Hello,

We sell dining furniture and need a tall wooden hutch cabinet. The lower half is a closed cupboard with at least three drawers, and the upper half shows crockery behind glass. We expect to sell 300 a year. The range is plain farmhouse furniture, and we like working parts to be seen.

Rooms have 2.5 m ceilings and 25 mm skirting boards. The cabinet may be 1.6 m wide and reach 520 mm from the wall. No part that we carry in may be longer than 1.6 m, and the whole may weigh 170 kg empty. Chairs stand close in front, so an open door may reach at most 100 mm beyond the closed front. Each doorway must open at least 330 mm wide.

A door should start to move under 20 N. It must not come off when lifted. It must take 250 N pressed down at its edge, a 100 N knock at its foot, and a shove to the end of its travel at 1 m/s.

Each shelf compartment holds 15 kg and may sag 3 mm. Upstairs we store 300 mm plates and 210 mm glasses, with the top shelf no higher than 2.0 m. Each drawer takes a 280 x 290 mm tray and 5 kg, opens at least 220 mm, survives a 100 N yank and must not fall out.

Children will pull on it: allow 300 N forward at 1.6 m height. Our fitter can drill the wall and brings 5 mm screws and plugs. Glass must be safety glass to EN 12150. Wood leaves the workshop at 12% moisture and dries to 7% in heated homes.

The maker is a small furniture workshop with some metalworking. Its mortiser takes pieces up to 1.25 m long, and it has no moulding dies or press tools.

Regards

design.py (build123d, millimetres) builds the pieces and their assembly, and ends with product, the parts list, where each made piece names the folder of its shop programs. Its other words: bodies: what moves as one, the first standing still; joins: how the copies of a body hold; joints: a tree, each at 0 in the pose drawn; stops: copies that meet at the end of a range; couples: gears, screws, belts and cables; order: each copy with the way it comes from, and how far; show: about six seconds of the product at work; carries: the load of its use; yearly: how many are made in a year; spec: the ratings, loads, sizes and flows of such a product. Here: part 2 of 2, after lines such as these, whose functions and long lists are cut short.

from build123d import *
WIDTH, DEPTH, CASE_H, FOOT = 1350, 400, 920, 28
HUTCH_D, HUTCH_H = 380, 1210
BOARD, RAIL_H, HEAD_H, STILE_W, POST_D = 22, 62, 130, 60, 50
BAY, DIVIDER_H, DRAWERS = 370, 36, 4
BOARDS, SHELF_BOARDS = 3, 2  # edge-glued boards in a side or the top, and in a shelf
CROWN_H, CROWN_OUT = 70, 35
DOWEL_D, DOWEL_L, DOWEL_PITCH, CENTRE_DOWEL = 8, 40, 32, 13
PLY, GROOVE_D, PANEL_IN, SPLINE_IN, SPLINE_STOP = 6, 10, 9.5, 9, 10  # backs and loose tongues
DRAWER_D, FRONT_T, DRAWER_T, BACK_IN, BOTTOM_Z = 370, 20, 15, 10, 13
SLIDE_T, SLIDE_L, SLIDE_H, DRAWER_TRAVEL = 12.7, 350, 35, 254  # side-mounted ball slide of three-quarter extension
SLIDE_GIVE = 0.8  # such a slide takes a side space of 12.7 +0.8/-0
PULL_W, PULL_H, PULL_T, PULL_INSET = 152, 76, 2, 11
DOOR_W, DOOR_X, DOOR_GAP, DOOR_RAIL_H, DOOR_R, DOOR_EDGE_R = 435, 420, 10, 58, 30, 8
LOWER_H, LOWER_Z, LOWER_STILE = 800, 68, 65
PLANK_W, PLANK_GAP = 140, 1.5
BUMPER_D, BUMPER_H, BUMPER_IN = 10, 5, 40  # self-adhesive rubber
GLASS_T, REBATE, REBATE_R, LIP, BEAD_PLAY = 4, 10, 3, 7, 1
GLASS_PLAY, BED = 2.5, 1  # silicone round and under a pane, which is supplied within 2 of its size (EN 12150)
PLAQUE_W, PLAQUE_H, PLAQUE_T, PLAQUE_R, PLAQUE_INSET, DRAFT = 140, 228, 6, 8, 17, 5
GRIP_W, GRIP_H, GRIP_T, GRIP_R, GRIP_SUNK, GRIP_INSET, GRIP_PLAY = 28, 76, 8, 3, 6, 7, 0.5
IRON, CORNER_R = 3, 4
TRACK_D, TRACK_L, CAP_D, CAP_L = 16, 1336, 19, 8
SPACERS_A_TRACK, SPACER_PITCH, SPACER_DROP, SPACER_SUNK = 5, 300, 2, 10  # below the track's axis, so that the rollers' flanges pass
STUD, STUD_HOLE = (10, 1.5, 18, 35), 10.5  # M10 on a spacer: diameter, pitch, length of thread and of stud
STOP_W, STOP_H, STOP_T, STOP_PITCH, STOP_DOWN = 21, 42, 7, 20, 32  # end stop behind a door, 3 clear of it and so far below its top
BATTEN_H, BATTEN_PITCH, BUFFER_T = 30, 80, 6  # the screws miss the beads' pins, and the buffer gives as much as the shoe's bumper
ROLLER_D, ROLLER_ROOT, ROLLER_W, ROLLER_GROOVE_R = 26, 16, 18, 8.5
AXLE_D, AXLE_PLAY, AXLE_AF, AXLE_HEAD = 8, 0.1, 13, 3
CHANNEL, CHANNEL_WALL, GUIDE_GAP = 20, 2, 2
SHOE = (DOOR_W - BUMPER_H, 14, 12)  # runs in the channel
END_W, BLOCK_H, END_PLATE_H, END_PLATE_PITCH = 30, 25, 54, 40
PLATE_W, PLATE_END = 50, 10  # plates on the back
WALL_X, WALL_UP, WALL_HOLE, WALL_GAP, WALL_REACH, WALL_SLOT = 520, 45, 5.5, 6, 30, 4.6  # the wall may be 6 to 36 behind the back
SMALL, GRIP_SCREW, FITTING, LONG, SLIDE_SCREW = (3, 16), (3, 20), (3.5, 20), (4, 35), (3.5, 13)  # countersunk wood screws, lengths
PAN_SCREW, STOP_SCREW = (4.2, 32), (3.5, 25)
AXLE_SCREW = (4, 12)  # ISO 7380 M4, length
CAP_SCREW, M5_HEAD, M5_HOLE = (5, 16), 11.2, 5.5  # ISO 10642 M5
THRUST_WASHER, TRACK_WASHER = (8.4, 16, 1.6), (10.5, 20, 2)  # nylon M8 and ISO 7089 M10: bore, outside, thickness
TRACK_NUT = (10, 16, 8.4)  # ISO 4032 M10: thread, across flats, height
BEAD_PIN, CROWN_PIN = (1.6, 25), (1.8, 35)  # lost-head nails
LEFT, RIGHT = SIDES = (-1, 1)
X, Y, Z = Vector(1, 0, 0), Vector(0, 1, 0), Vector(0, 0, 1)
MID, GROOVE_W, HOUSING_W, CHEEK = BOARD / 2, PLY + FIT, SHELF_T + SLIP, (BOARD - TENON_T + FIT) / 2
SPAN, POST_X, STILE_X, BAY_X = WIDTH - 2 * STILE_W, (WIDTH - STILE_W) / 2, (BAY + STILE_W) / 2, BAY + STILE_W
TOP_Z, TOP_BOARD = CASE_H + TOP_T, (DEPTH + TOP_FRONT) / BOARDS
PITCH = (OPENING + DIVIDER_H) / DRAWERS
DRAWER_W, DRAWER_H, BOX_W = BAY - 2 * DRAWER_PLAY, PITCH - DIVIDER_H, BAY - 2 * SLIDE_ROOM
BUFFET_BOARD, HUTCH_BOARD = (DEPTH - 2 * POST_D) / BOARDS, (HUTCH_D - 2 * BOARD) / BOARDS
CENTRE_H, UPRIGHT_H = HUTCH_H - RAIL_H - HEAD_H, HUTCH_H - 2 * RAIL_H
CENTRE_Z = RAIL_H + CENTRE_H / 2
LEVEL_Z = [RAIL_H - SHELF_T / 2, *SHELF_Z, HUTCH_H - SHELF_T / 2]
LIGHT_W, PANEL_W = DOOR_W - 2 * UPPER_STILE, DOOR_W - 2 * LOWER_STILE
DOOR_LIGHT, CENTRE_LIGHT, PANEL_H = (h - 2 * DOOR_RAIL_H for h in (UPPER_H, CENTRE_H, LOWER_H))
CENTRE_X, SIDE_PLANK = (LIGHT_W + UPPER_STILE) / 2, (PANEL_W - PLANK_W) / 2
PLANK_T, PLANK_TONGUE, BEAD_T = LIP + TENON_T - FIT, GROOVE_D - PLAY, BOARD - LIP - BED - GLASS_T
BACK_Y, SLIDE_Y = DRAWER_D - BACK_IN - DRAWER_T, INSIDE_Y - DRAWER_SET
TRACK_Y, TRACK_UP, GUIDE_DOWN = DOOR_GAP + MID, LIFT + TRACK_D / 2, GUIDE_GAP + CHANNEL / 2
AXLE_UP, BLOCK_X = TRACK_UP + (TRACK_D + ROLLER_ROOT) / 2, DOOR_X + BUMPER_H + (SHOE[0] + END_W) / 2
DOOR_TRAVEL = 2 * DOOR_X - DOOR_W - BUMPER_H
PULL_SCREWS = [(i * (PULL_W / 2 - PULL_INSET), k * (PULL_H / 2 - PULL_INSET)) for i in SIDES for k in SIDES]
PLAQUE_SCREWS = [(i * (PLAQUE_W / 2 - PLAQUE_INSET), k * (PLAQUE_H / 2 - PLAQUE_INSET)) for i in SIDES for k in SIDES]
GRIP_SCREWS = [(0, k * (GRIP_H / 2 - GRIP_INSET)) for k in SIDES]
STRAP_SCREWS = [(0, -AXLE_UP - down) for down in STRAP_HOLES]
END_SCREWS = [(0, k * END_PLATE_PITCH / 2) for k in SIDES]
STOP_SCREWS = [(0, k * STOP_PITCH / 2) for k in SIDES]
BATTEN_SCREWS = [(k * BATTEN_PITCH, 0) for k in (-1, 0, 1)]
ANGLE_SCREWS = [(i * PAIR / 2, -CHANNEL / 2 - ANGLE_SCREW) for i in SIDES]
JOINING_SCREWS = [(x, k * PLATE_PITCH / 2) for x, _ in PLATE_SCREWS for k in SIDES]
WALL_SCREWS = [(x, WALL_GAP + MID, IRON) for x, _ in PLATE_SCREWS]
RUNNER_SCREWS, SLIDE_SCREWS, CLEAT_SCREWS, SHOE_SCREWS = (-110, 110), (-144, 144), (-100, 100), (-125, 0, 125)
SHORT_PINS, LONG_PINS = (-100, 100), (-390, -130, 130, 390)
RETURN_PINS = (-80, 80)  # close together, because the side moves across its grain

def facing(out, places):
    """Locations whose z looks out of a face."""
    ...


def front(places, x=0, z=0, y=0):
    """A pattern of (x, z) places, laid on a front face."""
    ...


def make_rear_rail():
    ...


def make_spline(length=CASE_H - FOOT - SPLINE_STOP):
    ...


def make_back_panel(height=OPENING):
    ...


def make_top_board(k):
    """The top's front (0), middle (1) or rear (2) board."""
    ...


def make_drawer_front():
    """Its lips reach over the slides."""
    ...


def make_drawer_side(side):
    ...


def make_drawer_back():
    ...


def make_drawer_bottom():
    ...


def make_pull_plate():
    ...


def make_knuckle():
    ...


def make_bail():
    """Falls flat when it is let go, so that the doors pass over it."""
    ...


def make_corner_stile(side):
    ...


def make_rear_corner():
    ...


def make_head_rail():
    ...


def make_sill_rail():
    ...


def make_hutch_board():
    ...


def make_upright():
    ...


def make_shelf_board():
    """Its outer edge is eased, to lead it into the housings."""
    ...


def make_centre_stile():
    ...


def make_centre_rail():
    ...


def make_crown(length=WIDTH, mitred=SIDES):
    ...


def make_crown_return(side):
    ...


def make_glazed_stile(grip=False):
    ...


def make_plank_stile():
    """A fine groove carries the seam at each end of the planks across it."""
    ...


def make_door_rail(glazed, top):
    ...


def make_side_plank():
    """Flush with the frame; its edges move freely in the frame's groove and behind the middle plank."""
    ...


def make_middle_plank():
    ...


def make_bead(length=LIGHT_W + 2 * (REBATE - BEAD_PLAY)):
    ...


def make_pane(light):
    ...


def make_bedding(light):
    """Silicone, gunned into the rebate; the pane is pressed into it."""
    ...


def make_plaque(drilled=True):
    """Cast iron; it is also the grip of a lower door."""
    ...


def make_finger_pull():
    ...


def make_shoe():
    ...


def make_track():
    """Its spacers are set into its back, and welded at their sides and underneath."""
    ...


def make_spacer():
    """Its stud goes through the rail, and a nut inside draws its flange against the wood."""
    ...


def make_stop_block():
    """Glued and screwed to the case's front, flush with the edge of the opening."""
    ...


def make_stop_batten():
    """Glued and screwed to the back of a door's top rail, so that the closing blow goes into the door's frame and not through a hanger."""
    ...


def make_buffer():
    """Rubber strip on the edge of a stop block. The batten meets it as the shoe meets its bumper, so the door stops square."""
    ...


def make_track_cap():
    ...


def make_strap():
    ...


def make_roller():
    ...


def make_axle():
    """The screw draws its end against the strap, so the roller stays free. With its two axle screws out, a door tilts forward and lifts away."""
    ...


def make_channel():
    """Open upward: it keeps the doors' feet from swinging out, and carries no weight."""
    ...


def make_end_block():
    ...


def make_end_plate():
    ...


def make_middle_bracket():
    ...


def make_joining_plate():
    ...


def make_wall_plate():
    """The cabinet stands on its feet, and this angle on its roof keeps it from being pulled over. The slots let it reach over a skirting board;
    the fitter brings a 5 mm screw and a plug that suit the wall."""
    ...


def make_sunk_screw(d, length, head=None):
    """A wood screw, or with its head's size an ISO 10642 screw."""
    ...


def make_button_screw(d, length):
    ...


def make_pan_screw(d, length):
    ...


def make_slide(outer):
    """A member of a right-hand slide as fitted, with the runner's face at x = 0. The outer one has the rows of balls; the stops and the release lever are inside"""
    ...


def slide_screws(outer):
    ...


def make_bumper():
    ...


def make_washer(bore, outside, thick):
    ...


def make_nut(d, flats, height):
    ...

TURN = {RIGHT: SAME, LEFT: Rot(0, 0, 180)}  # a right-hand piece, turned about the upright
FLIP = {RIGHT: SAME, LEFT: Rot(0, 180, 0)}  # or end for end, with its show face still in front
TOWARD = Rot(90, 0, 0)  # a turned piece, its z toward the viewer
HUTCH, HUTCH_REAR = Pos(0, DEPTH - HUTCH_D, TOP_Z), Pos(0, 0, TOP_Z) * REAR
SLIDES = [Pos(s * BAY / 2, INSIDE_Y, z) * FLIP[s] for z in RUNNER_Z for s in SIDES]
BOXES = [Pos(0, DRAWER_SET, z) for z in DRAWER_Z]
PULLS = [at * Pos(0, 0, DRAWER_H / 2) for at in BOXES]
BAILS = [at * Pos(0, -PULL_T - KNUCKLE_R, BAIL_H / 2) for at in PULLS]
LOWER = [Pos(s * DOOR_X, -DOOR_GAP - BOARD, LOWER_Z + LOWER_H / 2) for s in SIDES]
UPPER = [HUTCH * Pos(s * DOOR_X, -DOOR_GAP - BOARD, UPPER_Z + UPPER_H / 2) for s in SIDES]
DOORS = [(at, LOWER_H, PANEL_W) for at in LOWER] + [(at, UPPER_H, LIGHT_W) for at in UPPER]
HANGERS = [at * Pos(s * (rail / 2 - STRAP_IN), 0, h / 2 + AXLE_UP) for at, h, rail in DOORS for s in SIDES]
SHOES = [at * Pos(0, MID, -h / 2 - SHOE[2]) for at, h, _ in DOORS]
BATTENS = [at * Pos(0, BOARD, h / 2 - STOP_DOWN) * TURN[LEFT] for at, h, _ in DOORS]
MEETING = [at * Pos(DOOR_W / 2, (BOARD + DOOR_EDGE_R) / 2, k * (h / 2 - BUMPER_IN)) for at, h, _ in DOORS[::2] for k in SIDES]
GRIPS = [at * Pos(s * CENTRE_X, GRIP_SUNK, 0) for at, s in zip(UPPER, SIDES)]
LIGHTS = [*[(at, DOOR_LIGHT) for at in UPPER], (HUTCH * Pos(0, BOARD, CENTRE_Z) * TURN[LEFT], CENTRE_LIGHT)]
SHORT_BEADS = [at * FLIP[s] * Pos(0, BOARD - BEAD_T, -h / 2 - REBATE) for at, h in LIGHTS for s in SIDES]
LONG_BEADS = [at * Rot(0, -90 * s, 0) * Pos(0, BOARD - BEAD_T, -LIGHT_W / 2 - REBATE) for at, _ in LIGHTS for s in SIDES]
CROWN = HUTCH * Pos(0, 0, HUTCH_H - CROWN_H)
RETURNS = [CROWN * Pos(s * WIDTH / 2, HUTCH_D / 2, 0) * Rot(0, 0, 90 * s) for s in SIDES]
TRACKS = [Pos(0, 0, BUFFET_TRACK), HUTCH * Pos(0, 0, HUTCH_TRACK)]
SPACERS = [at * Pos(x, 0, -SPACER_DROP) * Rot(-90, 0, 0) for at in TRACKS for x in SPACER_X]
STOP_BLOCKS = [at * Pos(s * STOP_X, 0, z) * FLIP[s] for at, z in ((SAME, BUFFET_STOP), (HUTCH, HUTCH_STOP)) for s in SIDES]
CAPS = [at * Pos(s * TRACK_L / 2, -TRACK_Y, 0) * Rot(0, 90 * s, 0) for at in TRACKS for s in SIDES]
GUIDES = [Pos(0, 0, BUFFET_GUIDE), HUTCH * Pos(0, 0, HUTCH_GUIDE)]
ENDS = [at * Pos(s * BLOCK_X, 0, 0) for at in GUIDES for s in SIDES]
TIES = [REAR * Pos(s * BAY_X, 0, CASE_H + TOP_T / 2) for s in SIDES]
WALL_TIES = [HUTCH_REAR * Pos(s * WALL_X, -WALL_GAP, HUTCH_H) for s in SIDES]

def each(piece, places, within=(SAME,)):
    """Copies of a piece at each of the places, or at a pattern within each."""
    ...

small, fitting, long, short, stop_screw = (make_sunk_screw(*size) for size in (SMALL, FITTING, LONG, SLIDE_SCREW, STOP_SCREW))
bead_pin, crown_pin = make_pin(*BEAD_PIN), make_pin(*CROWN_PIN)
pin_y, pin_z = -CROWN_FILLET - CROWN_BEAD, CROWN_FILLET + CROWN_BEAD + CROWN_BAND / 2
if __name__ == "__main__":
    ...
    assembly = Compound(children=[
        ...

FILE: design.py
        Pos(0, DEPTH - TOP_BOARD, CASE_H) * make_top_board(2),  # Top rear board-1
        *each(make_drawer_front(), BOXES),  # Drawer front
        *each(make_drawer_side(LEFT), BOXES, [Pos(-(BOX_W - DRAWER_T) / 2, 0, 0)]),  # Drawer side left

        *each(make_drawer_side(RIGHT), BOXES, [Pos((BOX_W - DRAWER_T) / 2, 0, 0)]),  # Drawer side right
        *each(make_drawer_back(), BOXES, [Pos(0, BACK_Y, 0)]),  # Drawer back
        *each(make_drawer_bottom(), BOXES, [Pos(0, (FRONT_T + BACK_Y) / 2, BOTTOM_Z)]),  # Drawer bottom
        *each(make_slide(outer=True), SLIDES),  # Outer slide
        *each(make_slide(outer=False), SLIDES),  # Inner slide
        *each(short, SLIDES, slide_screws(outer=True)),  # Outer slide screw
        *each(short, SLIDES, slide_screws(outer=False)),  # Inner slide screw
        *each(make_pull_plate(), PULLS),  # Pull plate
        *each(make_knuckle(), BAILS),  # Knuckle
        *each(make_bail(), BAILS),  # Bail
        *each(small, PULLS, front(PULL_SCREWS, y=-PULL_T)),  # Pull screw
        HUTCH * Pos(-POST_X, 0, 0) * make_corner_stile(LEFT),  # Corner stile left-1
        HUTCH * Pos(POST_X, 0, 0) * make_corner_stile(RIGHT),  # Corner stile right-1
        HUTCH * Pos(0, 0, RAIL_H / 2) * make_sill_rail(),  # Sill rail-1
        HUTCH * Pos(0, 0, HUTCH_H - HEAD_H / 2) * make_head_rail(),  # Head rail-1
        *each(make_centre_stile(), [HUTCH * Pos(s * CENTRE_X, 0, CENTRE_Z) * FLIP[s] for s in SIDES]),  # Centre stile
        *each(make_centre_rail(), [HUTCH * Pos(0, 0, CENTRE_Z + s * (CENTRE_H - DOOR_RAIL_H) / 2) * FLIP[-s] for s in SIDES]),  # Centre rail
        *each(make_rear_rail(), [HUTCH_REAR * Pos(0, 0, (HUTCH_H + s * (HUTCH_H - RAIL_H)) / 2) * FLIP[-s] for s in SIDES]),  # Rear rail
        *each(make_rear_corner(), [HUTCH_REAR * Pos(-s * POST_X, 0, HUTCH_H / 2) * FLIP[-s] for s in SIDES]),  # Rear corner
        *each(make_upright(), [HUTCH_REAR * Pos(-s * STILE_X, 0, HUTCH_H / 2) for s in SIDES]),  # Upright

        *each(make_back_panel(UPRIGHT_H), [HUTCH_REAR * Pos(-k * BAY_X, MID, HUTCH_H / 2) for k in (-1, 0, 1)]),  # Hutch panel
        *each(make_hutch_board(), [HUTCH * Pos(s * WIDTH / 2, BOARD + (k + 0.5) * HUTCH_BOARD, 0) * TURN[s] for s in SIDES for k in range(BOARDS)]),  # Hutch board
        *each(make_spline(HUTCH_H), [HUTCH * Pos(s * (WIDTH / 2 - SPLINE_IN), BOARD + k * HUTCH_BOARD, HUTCH_H) for s in SIDES for k in range(BOARDS + 1)]),  # Hutch spline
        *each(make_shelf_board(), [at * Pos(0, BOARD, z) for z in LEVEL_Z for at in (HUTCH, HUTCH_REAR)]),  # Shelf board
        CROWN * make_crown(),  # Crown-1
        RETURNS[0] * make_crown_return(LEFT),  # Crown left-1
        RETURNS[1] * make_crown_return(RIGHT),  # Crown right-1
        *each(crown_pin, RETURNS, front([(x, pin_z) for x in RETURN_PINS], y=pin_y)),  # Return pin
        *each(crown_pin, [CROWN], front([(k * BAY_X, pin_z) for k in (-1, 0, 1)], y=pin_y)),  # Crown pin
        *each(make_plank_stile(), LOWER, [Pos(s * (PANEL_W + LOWER_STILE) / 2, 0, 0) * FLIP[s] for s in SIDES]),  # Plank door stile
        *each(make_door_rail(glazed=False, top=True), LOWER, [Pos(0, 0, (PANEL_H + DOOR_RAIL_H) / 2)]),  # Plank door top rail
        *each(make_door_rail(glazed=False, top=False), LOWER, [Pos(0, 0, -(PANEL_H + DOOR_RAIL_H) / 2)]),  # Plank door bottom rail
        *each(make_side_plank(), LOWER, [Pos(s * (PLANK_W + SIDE_PLANK) / 2, 0, 0) for s in SIDES]),  # Side plank
        *each(make_middle_plank(), LOWER),  # Middle plank
        *each(make_plaque(), LOWER),  # Plaque
        *each(small, LOWER, front(PLAQUE_SCREWS, y=-PLAQUE_T)),  # Plaque screw
        *each(make_glazed_stile(grip=True), [at * Pos(s * CENTRE_X, 0, 0) * FLIP[s] for at, s in zip(UPPER, SIDES)]),  # Pull stile
        *each(make_glazed_stile(), [at * Pos(-s * CENTRE_X, 0, 0) * FLIP[-s] for at, s in zip(UPPER, SIDES)]),  # Glazed door stile
        *each(make_door_rail(glazed=True, top=True), UPPER, [Pos(0, 0, (DOOR_LIGHT + DOOR_RAIL_H) / 2)]),  # Glazed door top rail
        *each(make_door_rail(glazed=True, top=False), UPPER, [Pos(0, 0, -(DOOR_LIGHT + DOOR_RAIL_H) / 2)]),  # Glazed door bottom rail
        *each(make_finger_pull(), GRIPS),  # Finger pull
        *each(make_sunk_screw(*GRIP_SCREW), GRIPS, front(GRIP_SCREWS, y=-GRIP_T)),  # Finger pull screw
        *each(make_bedding(DOOR_LIGHT), UPPER, [Pos(0, LIP, 0)]),  # Door bedding
        LIGHTS[2][0] * Pos(0, LIP, 0) * make_bedding(CENTRE_LIGHT),  # Centre bedding-1
        *each(make_pane(DOOR_LIGHT), UPPER, [Pos(0, LIP + BED, 0)]),  # Door pane
        LIGHTS[2][0] * Pos(0, LIP + BED, 0) * make_pane(CENTRE_LIGHT),  # Centre pane-1
        *each(make_bead(), SHORT_BEADS),  # Short bead
        *each(make_bead(DOOR_LIGHT), LONG_BEADS[:4]),  # Door bead
        *each(make_bead(CENTRE_LIGHT), LONG_BEADS[4:]),  # Centre bead
        *each(bead_pin, SHORT_BEADS, [Pos(x, BEAD_T / 2, REBATE) for x in SHORT_PINS]),  # Short bead pin
        *each(bead_pin, LONG_BEADS, [Pos(x, BEAD_T / 2, REBATE) for x in LONG_PINS]),  # Long bead pin
        *each(make_shoe(), SHOES),  # Shoe
        *each(long, SHOES, facing(-Z, [(x, 0, 0) for x in SHOE_SCREWS])),  # Shoe screw
        *each(make_bumper(), MEETING, [Rot(0, -90, 0)]),  # Door bumper
        *each(make_strap(), HANGERS),  # Strap
        *each(fitting, HANGERS, front(STRAP_SCREWS, y=-IRON)),  # Strap screw
        *each(make_axle(), HANGERS, [Pos(0, BOARD, 0) * TOWARD]),  # Axle
        *each(make_button_screw(*AXLE_SCREW), HANGERS, front([(0, 0)], y=-IRON)),  # Axle screw
        *each(make_roller(), HANGERS, [Pos(0, MID, 0) * TOWARD]),  # Roller
        *each(make_washer(*THRUST_WASHER), HANGERS, [Pos(0, MID - s * (BOARD + ROLLER_W) / 4 + THRUST_WASHER[2] / 2, 0) * TOWARD for s in SIDES]),  # Thrust washer
        *each(make_track(), TRACKS, [Pos(0, -TRACK_Y, 0)]),  # Track
        *each(make_spacer(), SPACERS),  # Spacer
        *each(make_washer(*TRACK_WASHER), SPACERS, [Pos(0, 0, BOARD)]),  # Track washer
        *each(make_nut(*TRACK_NUT), SPACERS, [Pos(0, 0, BOARD + TRACK_WASHER[2])]),  # Track nut
        *each(make_stop_batten(), BATTENS),  # Stop batten
        *each(stop_screw, BATTENS, front(BATTEN_SCREWS, y=-STOP_T)),  # Batten screw
        *each(make_stop_block(), STOP_BLOCKS),  # Stop block
        *each(stop_screw, STOP_BLOCKS, front(STOP_SCREWS, y=-STOP_T)),  # Stop screw
        *each(make_buffer(), STOP_BLOCKS, [Pos(-(STOP_W + BUFFER_T) / 2, 0, 0)]),  # Buffer
        *each(make_track_cap(), CAPS),  # Track cap
        *each(make_sunk_screw(*CAP_SCREW, M5_HEAD), CAPS, [Pos(0, 0, CAP_L)]),  # Cap screw
        *each(make_channel(), GUIDES, [Pos(0, -TRACK_Y, 0)]),  # Channel
        *each(make_end_block(), ENDS, [Pos(0, -IRON, 0)]),  # End block
        *each(make_end_plate(), ENDS),  # End plate
        *each(make_bumper(), GUIDES, [Pos(s * (BLOCK_X - END_W / 2), -TRACK_Y, GUIDE_DOWN - SHOE[2] / 2) * Rot(0, 90 * s, 0) for s in SIDES]),  # End bumper
        *each(make_middle_bracket(), GUIDES, [Pos(0, 0, -CHANNEL / 2)]),  # Middle bracket
        *each(fitting, ENDS, front(END_SCREWS, y=-IRON)),  # End plate screw
        *each(fitting, GUIDES, front(ANGLE_SCREWS, y=-IRON)),  # Bracket screw
        *each(make_joining_plate(), TIES),  # Joining plate
        *each(fitting, TIES, front(JOINING_SCREWS, y=-IRON)),  # Joining screw
        *each(make_wall_plate(), WALL_TIES),  # Wall plate
        *each(make_pan_screw(*PAN_SCREW), WALL_TIES, facing(Z, WALL_SCREWS)),  # Wall plate screw
    ])


# ---------------------------------------------------------------- Product
def of(name, k=0, per=1):
    """The copies of a piece in the k-th door, drawer or side, which has so many of them."""
    return [f"{name}-{k * per + i + 1}" for i in range(per)]


def made(material, finish, *names):
    return {name: {"folder": name.lower().replace(" ", "_"), "material": material, "finish": finish} for name in names}


def bought(what, *names, **more):
    return {name: {"bought": what, "finish": "blackened steel", **more} for name in names}


def wood_screws(size, *names):
    return bought("WOOD {}x{}".format(*size), *names)


def joined(how, some, others):
    return [[a, b, how] for a in some for b in others]


def put(copies, way=None, travel=60):
    return {"put": copies, "from": list(way), "travel": travel} if way else {"put": copies}


def group(name, *steps):
    return {"group": name, "steps": list(steps)}


def within(steps):
    """All copies that some steps put in."""
    return [c for step in steps for c in (within(step["steps"]) if "group" in step else step["put"]) if c[0] != "@"]


def side_steps(board, spline, k):
    """Each board slides on from the rear along the ends of the shelves, which bring its housings into line."""
    return [put([c], Y, DEPTH) for pair in zip(of(board, k, BOARDS), of(spline, k, BOARDS + 1)[1:]) for c in pair]


def back_steps(k, stile, panel, ends):
    low, high = of("Rear rail", k, 2)
    return [put([low]), put(of("Dowel", 2 * k + 6, 2), Z), put(of(stile, 0, 2), Z), put(of(panel, 0, 3), Z, HUTCH_H),
            put(of("Dowel", 2 * k + 7, 2), Z), put([high], Z), put(ends[:1], -X), put(ends[1:], X)]


def drawer_steps(k):
    steps = [put(of("Drawer side left", k)), put(of("Drawer front", k) + of("Drawer back", k), X), put(of("Drawer bottom", k), X, BAY), put(of("Drawer side right", k), X),
             group(f"pull {k}", put(of("Pull plate", k)), put(of("Bail", k), -Y), put(of("Knuckle", k), -Y)),
             put([f"@pull {k}"], -Y), put(of("Pull screw", k, 4), -Y)]
    for n, s in enumerate(SIDES, 2 * k):
        steps += [put(of("Inner slide", n), s * X), put(of("Inner slide screw", n, 2), s * X)]
    return steps


def glazing_steps(k, bedding, pane, beads, way):
    steps = [{"put": bedding, "in_place": "poured"}, put(pane, way), put(of("Short bead", k, 2), way), put(beads, way)]
    for i, s in enumerate(SIDES):
        steps += [put(of("Short bead pin", 2 * k + i, 2), s * Z, 30), put(of("Long bead pin", 2 * k + i, 4), -s * way.Y * X, 30)]
    return steps


def door_steps(k):
    i, s = k % 2, SIDES[k % 2]
    if k < 2:
        (first, last), planks = of("Plank door stile", i, 2), of("Side plank", i, 2)
        steps = [put([first]), put(of("Plank door top rail", i) + of("Plank door bottom rail", i), X),
                 *[put([c], X, DOOR_W) for c in (planks[0], *of("Middle plank", i), planks[1], last)],
                 put(of("Plaque", i), -Y), put(of("Plaque screw", i, 4), -Y)]
    else:
        steps = [put(of("Glazed door stile", i)), put(of("Glazed door top rail", i) + of("Glazed door bottom rail", i), s * X), put(of("Pull stile", i), s * X),
                 *glazing_steps(i, of("Door bedding", i), of("Door pane", i), of("Door bead", i, 2), Y), put(of("Finger pull", i), -Y), put(of("Finger pull screw", i, 2), -Y)]
    if s == LEFT:
        steps += [put(of("Door bumper", k // 2, 2), X)]
    steps += [put(of("Stop batten", k), Y), put(of("Batten screw", k, len(BATTEN_SCREWS)), Y)]
    return steps + [put(of("Strap", k, 2), -Y), put(of("Strap screw", k, 4), -Y), put(of("Shoe", k), -Z), put(of("Shoe screw", k, len(SHOE_SCREWS)), -Z)]


def ironwork_steps(k):
    """A tier's end stops, track and guide bar."""
    spacers, washers, nuts = (of(name, k, SPACERS_A_TRACK) for name in ("Spacer", "Track washer", "Track nut"))
    ends = [put(of(name, n), s * X) for n, s in enumerate(SIDES, 2 * k) for name in ("Track cap", "Cap screw")]
    return [put(of("Stop block", k, 2), -Y), put(of("Stop screw", k, 4), -Y), put(of("Buffer", k, 2), -Y),
            group(f"track {k}", put(of("Track", k)), put(spacers, Y), *ends), put([f"@track {k}"], -Y, 80),
            *[{"put": copies, "path": [[0, 30, 0], [0, 0, -120], [0, -150, 0]]} for copies in (washers, nuts)],
            group(f"guide {k}", put(of("End plate", k, 2)), put(of("End block", k, 2), -Y), put(of("Channel", k), -Y), put(of("Middle bracket", k), -Z), put(of("End bumper", k, 2), Z)),
            put([f"@guide {k}"], -Y, 80), put(of("End plate screw", k, 4) + of("Bracket screw", k, 2), -Y)]


def hanging_steps(k):
    """The rollers are set on the track; the door's shoe is dropped into the channel, its top is swung in, and the straps are screwed to the axles."""
    steps = []
    for n in (2 * k, 2 * k + 1):
        back, fore = of("Thrust washer", n, 2)
        steps += [group(f"wheel {n}", put(of("Axle", n)), *[put(c, -Y) for c in ([back], of("Roller", n), [fore])]), {"put": [f"@wheel {n}"], "path": [[0, 0, 7], [0, -80, 0]]}]
    return steps + [group(DOOR_NAMES[k], *door_steps(k)),
                    {"put": ["@" + DOOR_NAMES[k]], "turn": {"at": SHOES[k].position, "axis": X, "angle": 3}, "path": [[0, 0, CHANNEL], [0, -80, 0]]}, put(of("Axle screw", k, 2), -Y)]


MANGO = "mahogany"
SLIDE = f"ball-bearing drawer slide {SLIDE_H} x {SLIDE_L}, travel {DRAWER_TRAVEL}, side space {SLIDE_T} +{SLIDE_GIVE}, 30 kg a pair, with end stops, hold-in and release lever"
DOOR_NAMES = [f"{tier} {side} door" for tier in ("lower", "upper") for side in ("left", "right")]
FRONT_POSTS, REAR_POSTS, CORNERS, CROWNS = ([f"{name} {side}-1" for side in ("left", "right")] for name in ("Front post", "Rear post", "Corner stile", "Crown"))
TOP = [f"Top {place} board-1" for place in ("front", "middle", "rear")]

order = [put(["Inner stile-1"]), put(of("Divider", 0, DRAWERS - 1), X), put(["Inner stile-2"], X),
         put(of("Dowel", 0, 4), -Z), put(["Bottom rail-1"], -Z), put(of("Dowel", 1, 4), Z), put(["Top rail-1"], Z)]
for k, s in enumerate(SIDES):
    slides = range(k, 2 * DRAWERS, 2)
    order += [put([FRONT_POSTS[k]], s * X),
              group(f"partition {k}", put(of("Partition", k)), put(of("Runner", k, DRAWERS), -s * X), put(of("Runner screw", k, 2 * DRAWERS), s * X),
                    put([c for n in slides for c in of("Outer slide", n)], -s * X), put([c for n in slides for c in of("Outer slide screw", n, 2)], -s * X)),
              put([f"@partition {k}"], Y), put(of("Cupboard shelf", k, 2), Y, DEPTH), put(of("Spline", k, BOARDS + 1)[:1], Y, DEPTH), *side_steps("Side board", "Spline", k)]
order += [group("back", *back_steps(0, "Rear stile", "Back panel", REAR_POSTS), put(of("Bearer", 0, 2), -Y)), put(["@back"], Y), put(of("Cleat", 0, 4), Z),
          group("top", put(TOP[:1]), put(TOP[1:2], Y), put(TOP[2:], Y)), put(["@top"], Z), {"put": of("Cleat screw", 0, 8), "path": [[0, 0, -PITCH], [0, -DEPTH, 0]]}, *ironwork_steps(0)]
for k in range(DRAWERS):
    order += [group(f"drawer {k}", *drawer_steps(k)), put([f"@drawer {k}"], -Y, DEPTH + 50)]
hutch = [put(["Hutch board-1"]), *[put(of("Shelf board", 0, 10)[k::2], X) for k in range(SHELF_BOARDS)],
         *side_steps("Hutch board", "Hutch spline", 0)[1:], *side_steps("Hutch board", "Hutch spline", 1), put(of("Hutch spline", 0, 2 * BOARDS + 2)[::BOARDS + 1], -Y),
         group("face frame", put(["Centre stile-1"]), put(of("Centre rail", 0, 2), X), put(["Centre stile-2"], X),
               put(of("Dowel", 4, 2), -Z), put(["Sill rail-1"], -Z), put(of("Dowel", 5, 2), Z), put(["Head rail-1"], Z), put(CORNERS[:1], -X), put(CORNERS[1:], X)), put(["@face frame"], -Y),
         group("hutch back", *back_steps(1, "Upright", "Hutch panel", of("Rear corner", 0, 2))), put(["@hutch back"], Y),
         put(["Crown-1"], -Y), put(of("Crown pin", 0, 3), -Y),
         *[put(c, s * X) for k, s in enumerate(SIDES) for c in ([CROWNS[k]], of("Return pin", k, 2))],
         *ironwork_steps(1), *glazing_steps(2, ["Centre bedding-1"], ["Centre pane-1"], of("Centre bead", 0, 2), -Y)]
order += [group("hutch", *hutch), put(["@hutch"], Z), put(of("Joining plate", 0, 2), Y), put(of("Joining screw", 0, 8), Y), put(of("Wall plate", 0, 2), Z), put(of("Wall plate screw", 0, 4), Z),
          *[step for k in range(len(DOORS)) for step in hanging_steps(k)]]

joins = [*joined("glue", ["Top rail-1", "Bottom rail-1"], FRONT_POSTS), *joined("glue", ["Rear rail-1"], of("Bearer", 0, 2)),
         *joined("glue", of("Divider", 0, DRAWERS - 1), of("Inner stile", 0, 2)),
         *joined("glue", of("Rear rail", 0, 2), REAR_POSTS + of("Rear stile", 0, 2) + of("Back panel", 0, 3)),
         *joined("glue", ["Top rail-1"], of("Cleat", 0, 2)), *joined("glue", ["Rear rail-2"], of("Cleat", 1, 2)), *joined("glue", TOP[1:2], TOP[::2]),
         *joined("glue", ["Head rail-1", "Sill rail-1"], CORNERS), *joined("glue", of("Centre rail", 0, 2), of("Centre stile", 0, 2)),
         *joined("glue", of("Rear rail", 1, 2), of("Rear corner", 0, 2) + of("Upright", 0, 2) + of("Hutch panel", 0, 3)),
         *joined("glue", ["Crown-1"], ["Head rail-1", *CORNERS, *CROWNS]), ["Sill rail-1", "Shelf board-1", "glue"], ["Head rail-1", "Shelf board-9", "glue"],
         ["Rear rail-3", "Shelf board-2", "glue"], ["Rear rail-4", "Shelf board-10", "glue"], *[[*of("Shelf board", k, 2), "glue"] for k in range(len(LEVEL_Z))]]
for k in range(2):
    for row, splines in (([FRONT_POSTS[k], *of("Side board", k, BOARDS), REAR_POSTS[k]], "Spline"), ([CORNERS[k], *of("Hutch board", k, BOARDS), *of("Rear corner", k)], "Hutch spline")):
        joins += [[c, spline, "glue"] for n, spline in enumerate(of(splines, k, BOARDS + 1)) for c in row[n:n + 2]]
    joins += [*joined("glue", of("Partition", k), of("Inner stile", k) + of("Cupboard shelf", k, 2)),
              *[[board, shelf, "glue"] for n in range(SHELF_BOARDS) for board in of("Hutch board", k, BOARDS)[n:n + 2] for shelf in of("Shelf board", 0, 10)[n::2]],
              [CROWNS[k], CORNERS[k], "glue"],
              *joined("glue", of("Dowel", k, 4), [("Bottom rail-1", "Top rail-1")[k]]), *joined("glue", of("Dowel", k, 2) + of("Dowel", k + 2, 2), of("Inner stile", k)),
              *joined("glue", of("Dowel", k + 4, 2) + of("Centre rail", k), [("Sill rail-1", "Head rail-1")[k]]), *joined("glue", of("Dowel", k + 8) + of("Dowel", k + 10), of("Centre stile", k)),
              *joined("glue", of("Plank door stile", k, 2), of("Plank door top rail", k) + of("Plank door bottom rail", k)),
              *joined("glue", of("Side plank", k, 2) + of("Middle plank", k), of("Plank door top rail", k) + of("Plank door bottom rail", k)),  # a spot at the middle of each end
              *joined("glue", of("Pull stile", k) + of("Glazed door stile", k), of("Glazed door top rail", k) + of("Glazed door bottom rail", k)),
              *joined("glue", of("Door bumper", k, 2), [("Plank door stile-2", "Glazed door stile-1")[k]]),
              *[[bumper, block, "glue"] for bumper, block in zip(of("End bumper", k, 2), of("End block", k, 2))],
              *joined("glue", of("Stop batten", k), of("Plank door top rail", k)), *joined("glue", of("Stop batten", k + 2), of("Glazed door top rail", k)),
              *joined("glue", of("Stop block", k), [FRONT_POSTS[k]]), *joined("glue", of("Stop block", k + 2), [CORNERS[k]]),
              *[[buffer, block, "glue"] for buffer, block in zip(of("Buffer", k, 2), of("Stop block", k, 2))],
              *joined("weld", of("Track", k), of("Spacer", k, SPACERS_A_TRACK)),  # TIG, in a jig
              *joined("weld", of("Channel", k), of("End block", k, 2) + of("Middle bracket", k)),  # MIG fillets outside the channel, with the arc on the heavier piece
              *[[block, end, "weld"] for block, end in zip(of("End block", k, 2), of("End plate", k, 2))]]
for n, stile in enumerate(["Rear stile"] * 2 + ["Upright"] * 2):
    joins += [[dowel, c, "glue"] for k, dowel in enumerate(of("Dowel", n + 6, 2)) for c in of("Rear rail", n) + of(stile, k)]
for k in range(DRAWERS):
    joins += [*joined("glue", of("Drawer side left", k) + of("Drawer side right", k), of("Drawer front", k) + of("Drawer back", k)), *joined("weld", of("Knuckle", k), of("Pull plate", k))]  # TIG tacks
joins += [[*of("Axle screw", n), *of("Axle", n), "glue"] for n in range(len(HANGERS))]  # thread locker that a key can undo

bodies, joints, stops, couples = {"case": []}, [], [], []
for k, name in enumerate(DOOR_NAMES):
    s = SIDES[k % 2]
    bodies[name] = [c for c in within(hanging_steps(k)) if not c.startswith("Roller")]
    joints.append({"name": name, "type": "slide", "on": "case", "moves": name, "at": SHOES[k].position, "axis": -s * X, "range": [0, DOOR_TRAVEL]})
    stops += [{"joint": name, "at": 0, "between": between} for between in (of("Stop batten", k) + of("Buffer", k), of("Shoe", k) + of("End bumper", k))]
    stops += [{"joint": name, "at": DOOR_TRAVEL, "between": [bumper, ("Plank door stile-3", "Glazed door stile-2")[k // 2]]} for bumper in of("Door bumper", k // 2, 2)]
    for n in (2 * k, 2 * k + 1):
        roller = f"roller {n + 1}"
        bodies[roller] = of("Roller", n)
        joints.append({"name": roller, "type": "hinge", "on": name, "moves": roller, "at": HANGERS[n].position, "axis": Y})
        couples.append({"follows": roller, "drive": name, "between": of("Roller", n) + of("Track", k // 2), "friction": True})
for k in range(DRAWERS):
    name, bail = f"drawer {k + 1}", f"bail {k + 1}"
    bodies[name], bodies[bail] = [c for c in within(drawer_steps(k)) if not c.startswith("Bail")], of("Bail", k)
    joints += [{"name": name, "type": "slide", "on": "case", "moves": name, "at": BOXES[k].position, "axis": -Y, "range": [0, DRAWER_TRAVEL]},
               {"name": bail, "type": "hinge", "on": name, "moves": bail, "at": BAILS[k].position, "axis": -X, "range": [0, 180], "holds_by": "hand"}]

product = {
    "name": "Buffet and hutch with sliding barn doors",
    "yearly": 300,
    "pieces": {
        **made(MANGO, "oak", "Front post left", "Front post right", "Rear post left", "Rear post right", "Bottom rail", "Top rail", "Inner stile", "Divider",
               "Rear rail", "Rear stile", "Side board", "Top front board", "Top middle board", "Top rear board", "Drawer front", "Corner stile left",
               "Corner stile right", "Sill rail", "Head rail", "Centre stile", "Hutch board", "Crown", "Crown left", "Crown right",
               "Pull stile", "Glazed door stile", "Glazed door top rail", "Glazed door bottom rail", "Short bead", "Door bead", "Centre bead",
               "Runner", "Bearer", "Cleat", "Drawer side left", "Drawer side right", "Drawer back", "Stop block", "Stop batten"),
        **made(MANGO, "ash", "Side plank", "Middle plank"),
        **made("acacia", "acacia", "Plank door top rail", "Plank door bottom rail", "Rear corner"),
        **made("acacia", "walnut", "Plank door stile", "Centre rail"),
        **made(MANGO, "walnut", "Upright", "Shelf board"),
        **made("plywood", "walnut", "Back panel", "Hutch panel", "Partition", "Cupboard shelf"),
        **made("plywood", "oak", "Spline", "Hutch spline", "Drawer bottom"),
        **made("mild steel S235", "#2b2d2c paint", "Track", "Strap", "Channel", "End block", "End plate", "Middle bracket",
               "Pull plate", "Knuckle", "Bail", "Finger pull", "Joining plate", "Wall plate", "Spacer"),
        **made("cast iron", "#2b2d2c paint", "Plaque"),
        **made("free-cutting steel 11SMnPb30", "blackened steel", "Axle", "Track cap"),
        **made("acetal (POM)", "black plastic", "Roller", "Shoe"),
        **made("rubber EPDM", "black rubber", "Buffer"),
        **wood_screws(SMALL, "Pull screw", "Plaque screw"),
        **wood_screws(GRIP_SCREW, "Finger pull screw"),
        **wood_screws(FITTING, "Strap screw", "End plate screw", "Bracket screw", "Joining screw"),
        **wood_screws(LONG, "Runner screw", "Cleat screw", "Shoe screw"),
        **wood_screws(STOP_SCREW, "Stop screw", "Batten screw"),
        **wood_screws(SLIDE_SCREW, "Outer slide screw", "Inner slide screw"),
        **bought("TAPPING {}x{}".format(*PAN_SCREW), "Wall plate screw"),
        **bought("ISO7380 M{}x{}".format(*AXLE_SCREW), "Axle screw"),
        **bought("ISO10642 M{}x{}".format(*CAP_SCREW), "Cap screw"),
        **bought(f"ISO7089 M{STUD[0]}", "Track washer"),
        **bought(f"ISO4032 M{STUD[0]}", "Track nut"),
        **bought(f"FOOT {BUMPER_D}x{BUMPER_H}", "Door bumper", "End bumper", material="rubber", finish="clear"),
        **bought(SLIDE, "Outer slide", material="steel", finish="zinc steel", grams=170),
        **bought(SLIDE, "Inner slide", material="steel", finish="zinc steel", grams=110),
        **bought(f"fluted beech dowel {DOWEL_D} x {DOWEL_L}", "Dowel", material="beech", finish="beech"),
        **bought(f"NYLON M{AXLE_D}", "Thrust washer", finish="black plastic"),
        **bought("lost-head nail {} x {}".format(*BEAD_PIN), "Short bead pin", "Long bead pin", material="steel", finish="brass"),
        **bought("lost-head nail {} x {}".format(*CROWN_PIN), "Crown pin", "Return pin", material="steel", finish="brass"),
        **bought(f"tempered glass pane, {GLASS_T} mm, cut to size", "Door pane", "Centre pane", material="glass", finish="clear"),
        **bought("clear glazing silicone", "Door bedding", "Centre bedding", material="silicone", finish="clear"),
    },
    "bodies": bodies, "joins": joins, "joints": joints, "stops": stops, "couples": couples, "order": order,
    "carries": [*[{"on": of("Shelf board", k, 2), "newtons": 450} for k in range(len(LEVEL_Z) - 1)],
                *[{"on": [c], "newtons": 150} for c in of("Cupboard shelf", 0, 4)], *[{"on": [c], "newtons": 50} for c in of("Drawer bottom", 0, DRAWERS)]],
    "spec": {"size": [WIDTH + 2 * CROWN_OUT, DEPTH + WALL_GAP + DOOR_GAP + BOARD + PLAQUE_T, TOP_Z + HUTCH_H + WALL_UP + PLATE_END]},
    "show": [{"move": {"upper left door": DOOR_TRAVEL, "bail 3": 70}, "seconds": 1.2},
             {"move": {"drawer 3": DRAWER_TRAVEL}, "seconds": 1},
             {"move": {"drawer 3": 0, "upper left door": 0}, "seconds": 1.2},
             {"move": {"bail 3": 0}, "seconds": 0.4},
             {"move": {"lower left door": DOOR_TRAVEL, "upper right door": DOOR_TRAVEL}, "seconds": 1.2},
             {"move": {"lower left door": 0, "upper right door": 0}, "seconds": 1.2}],
}
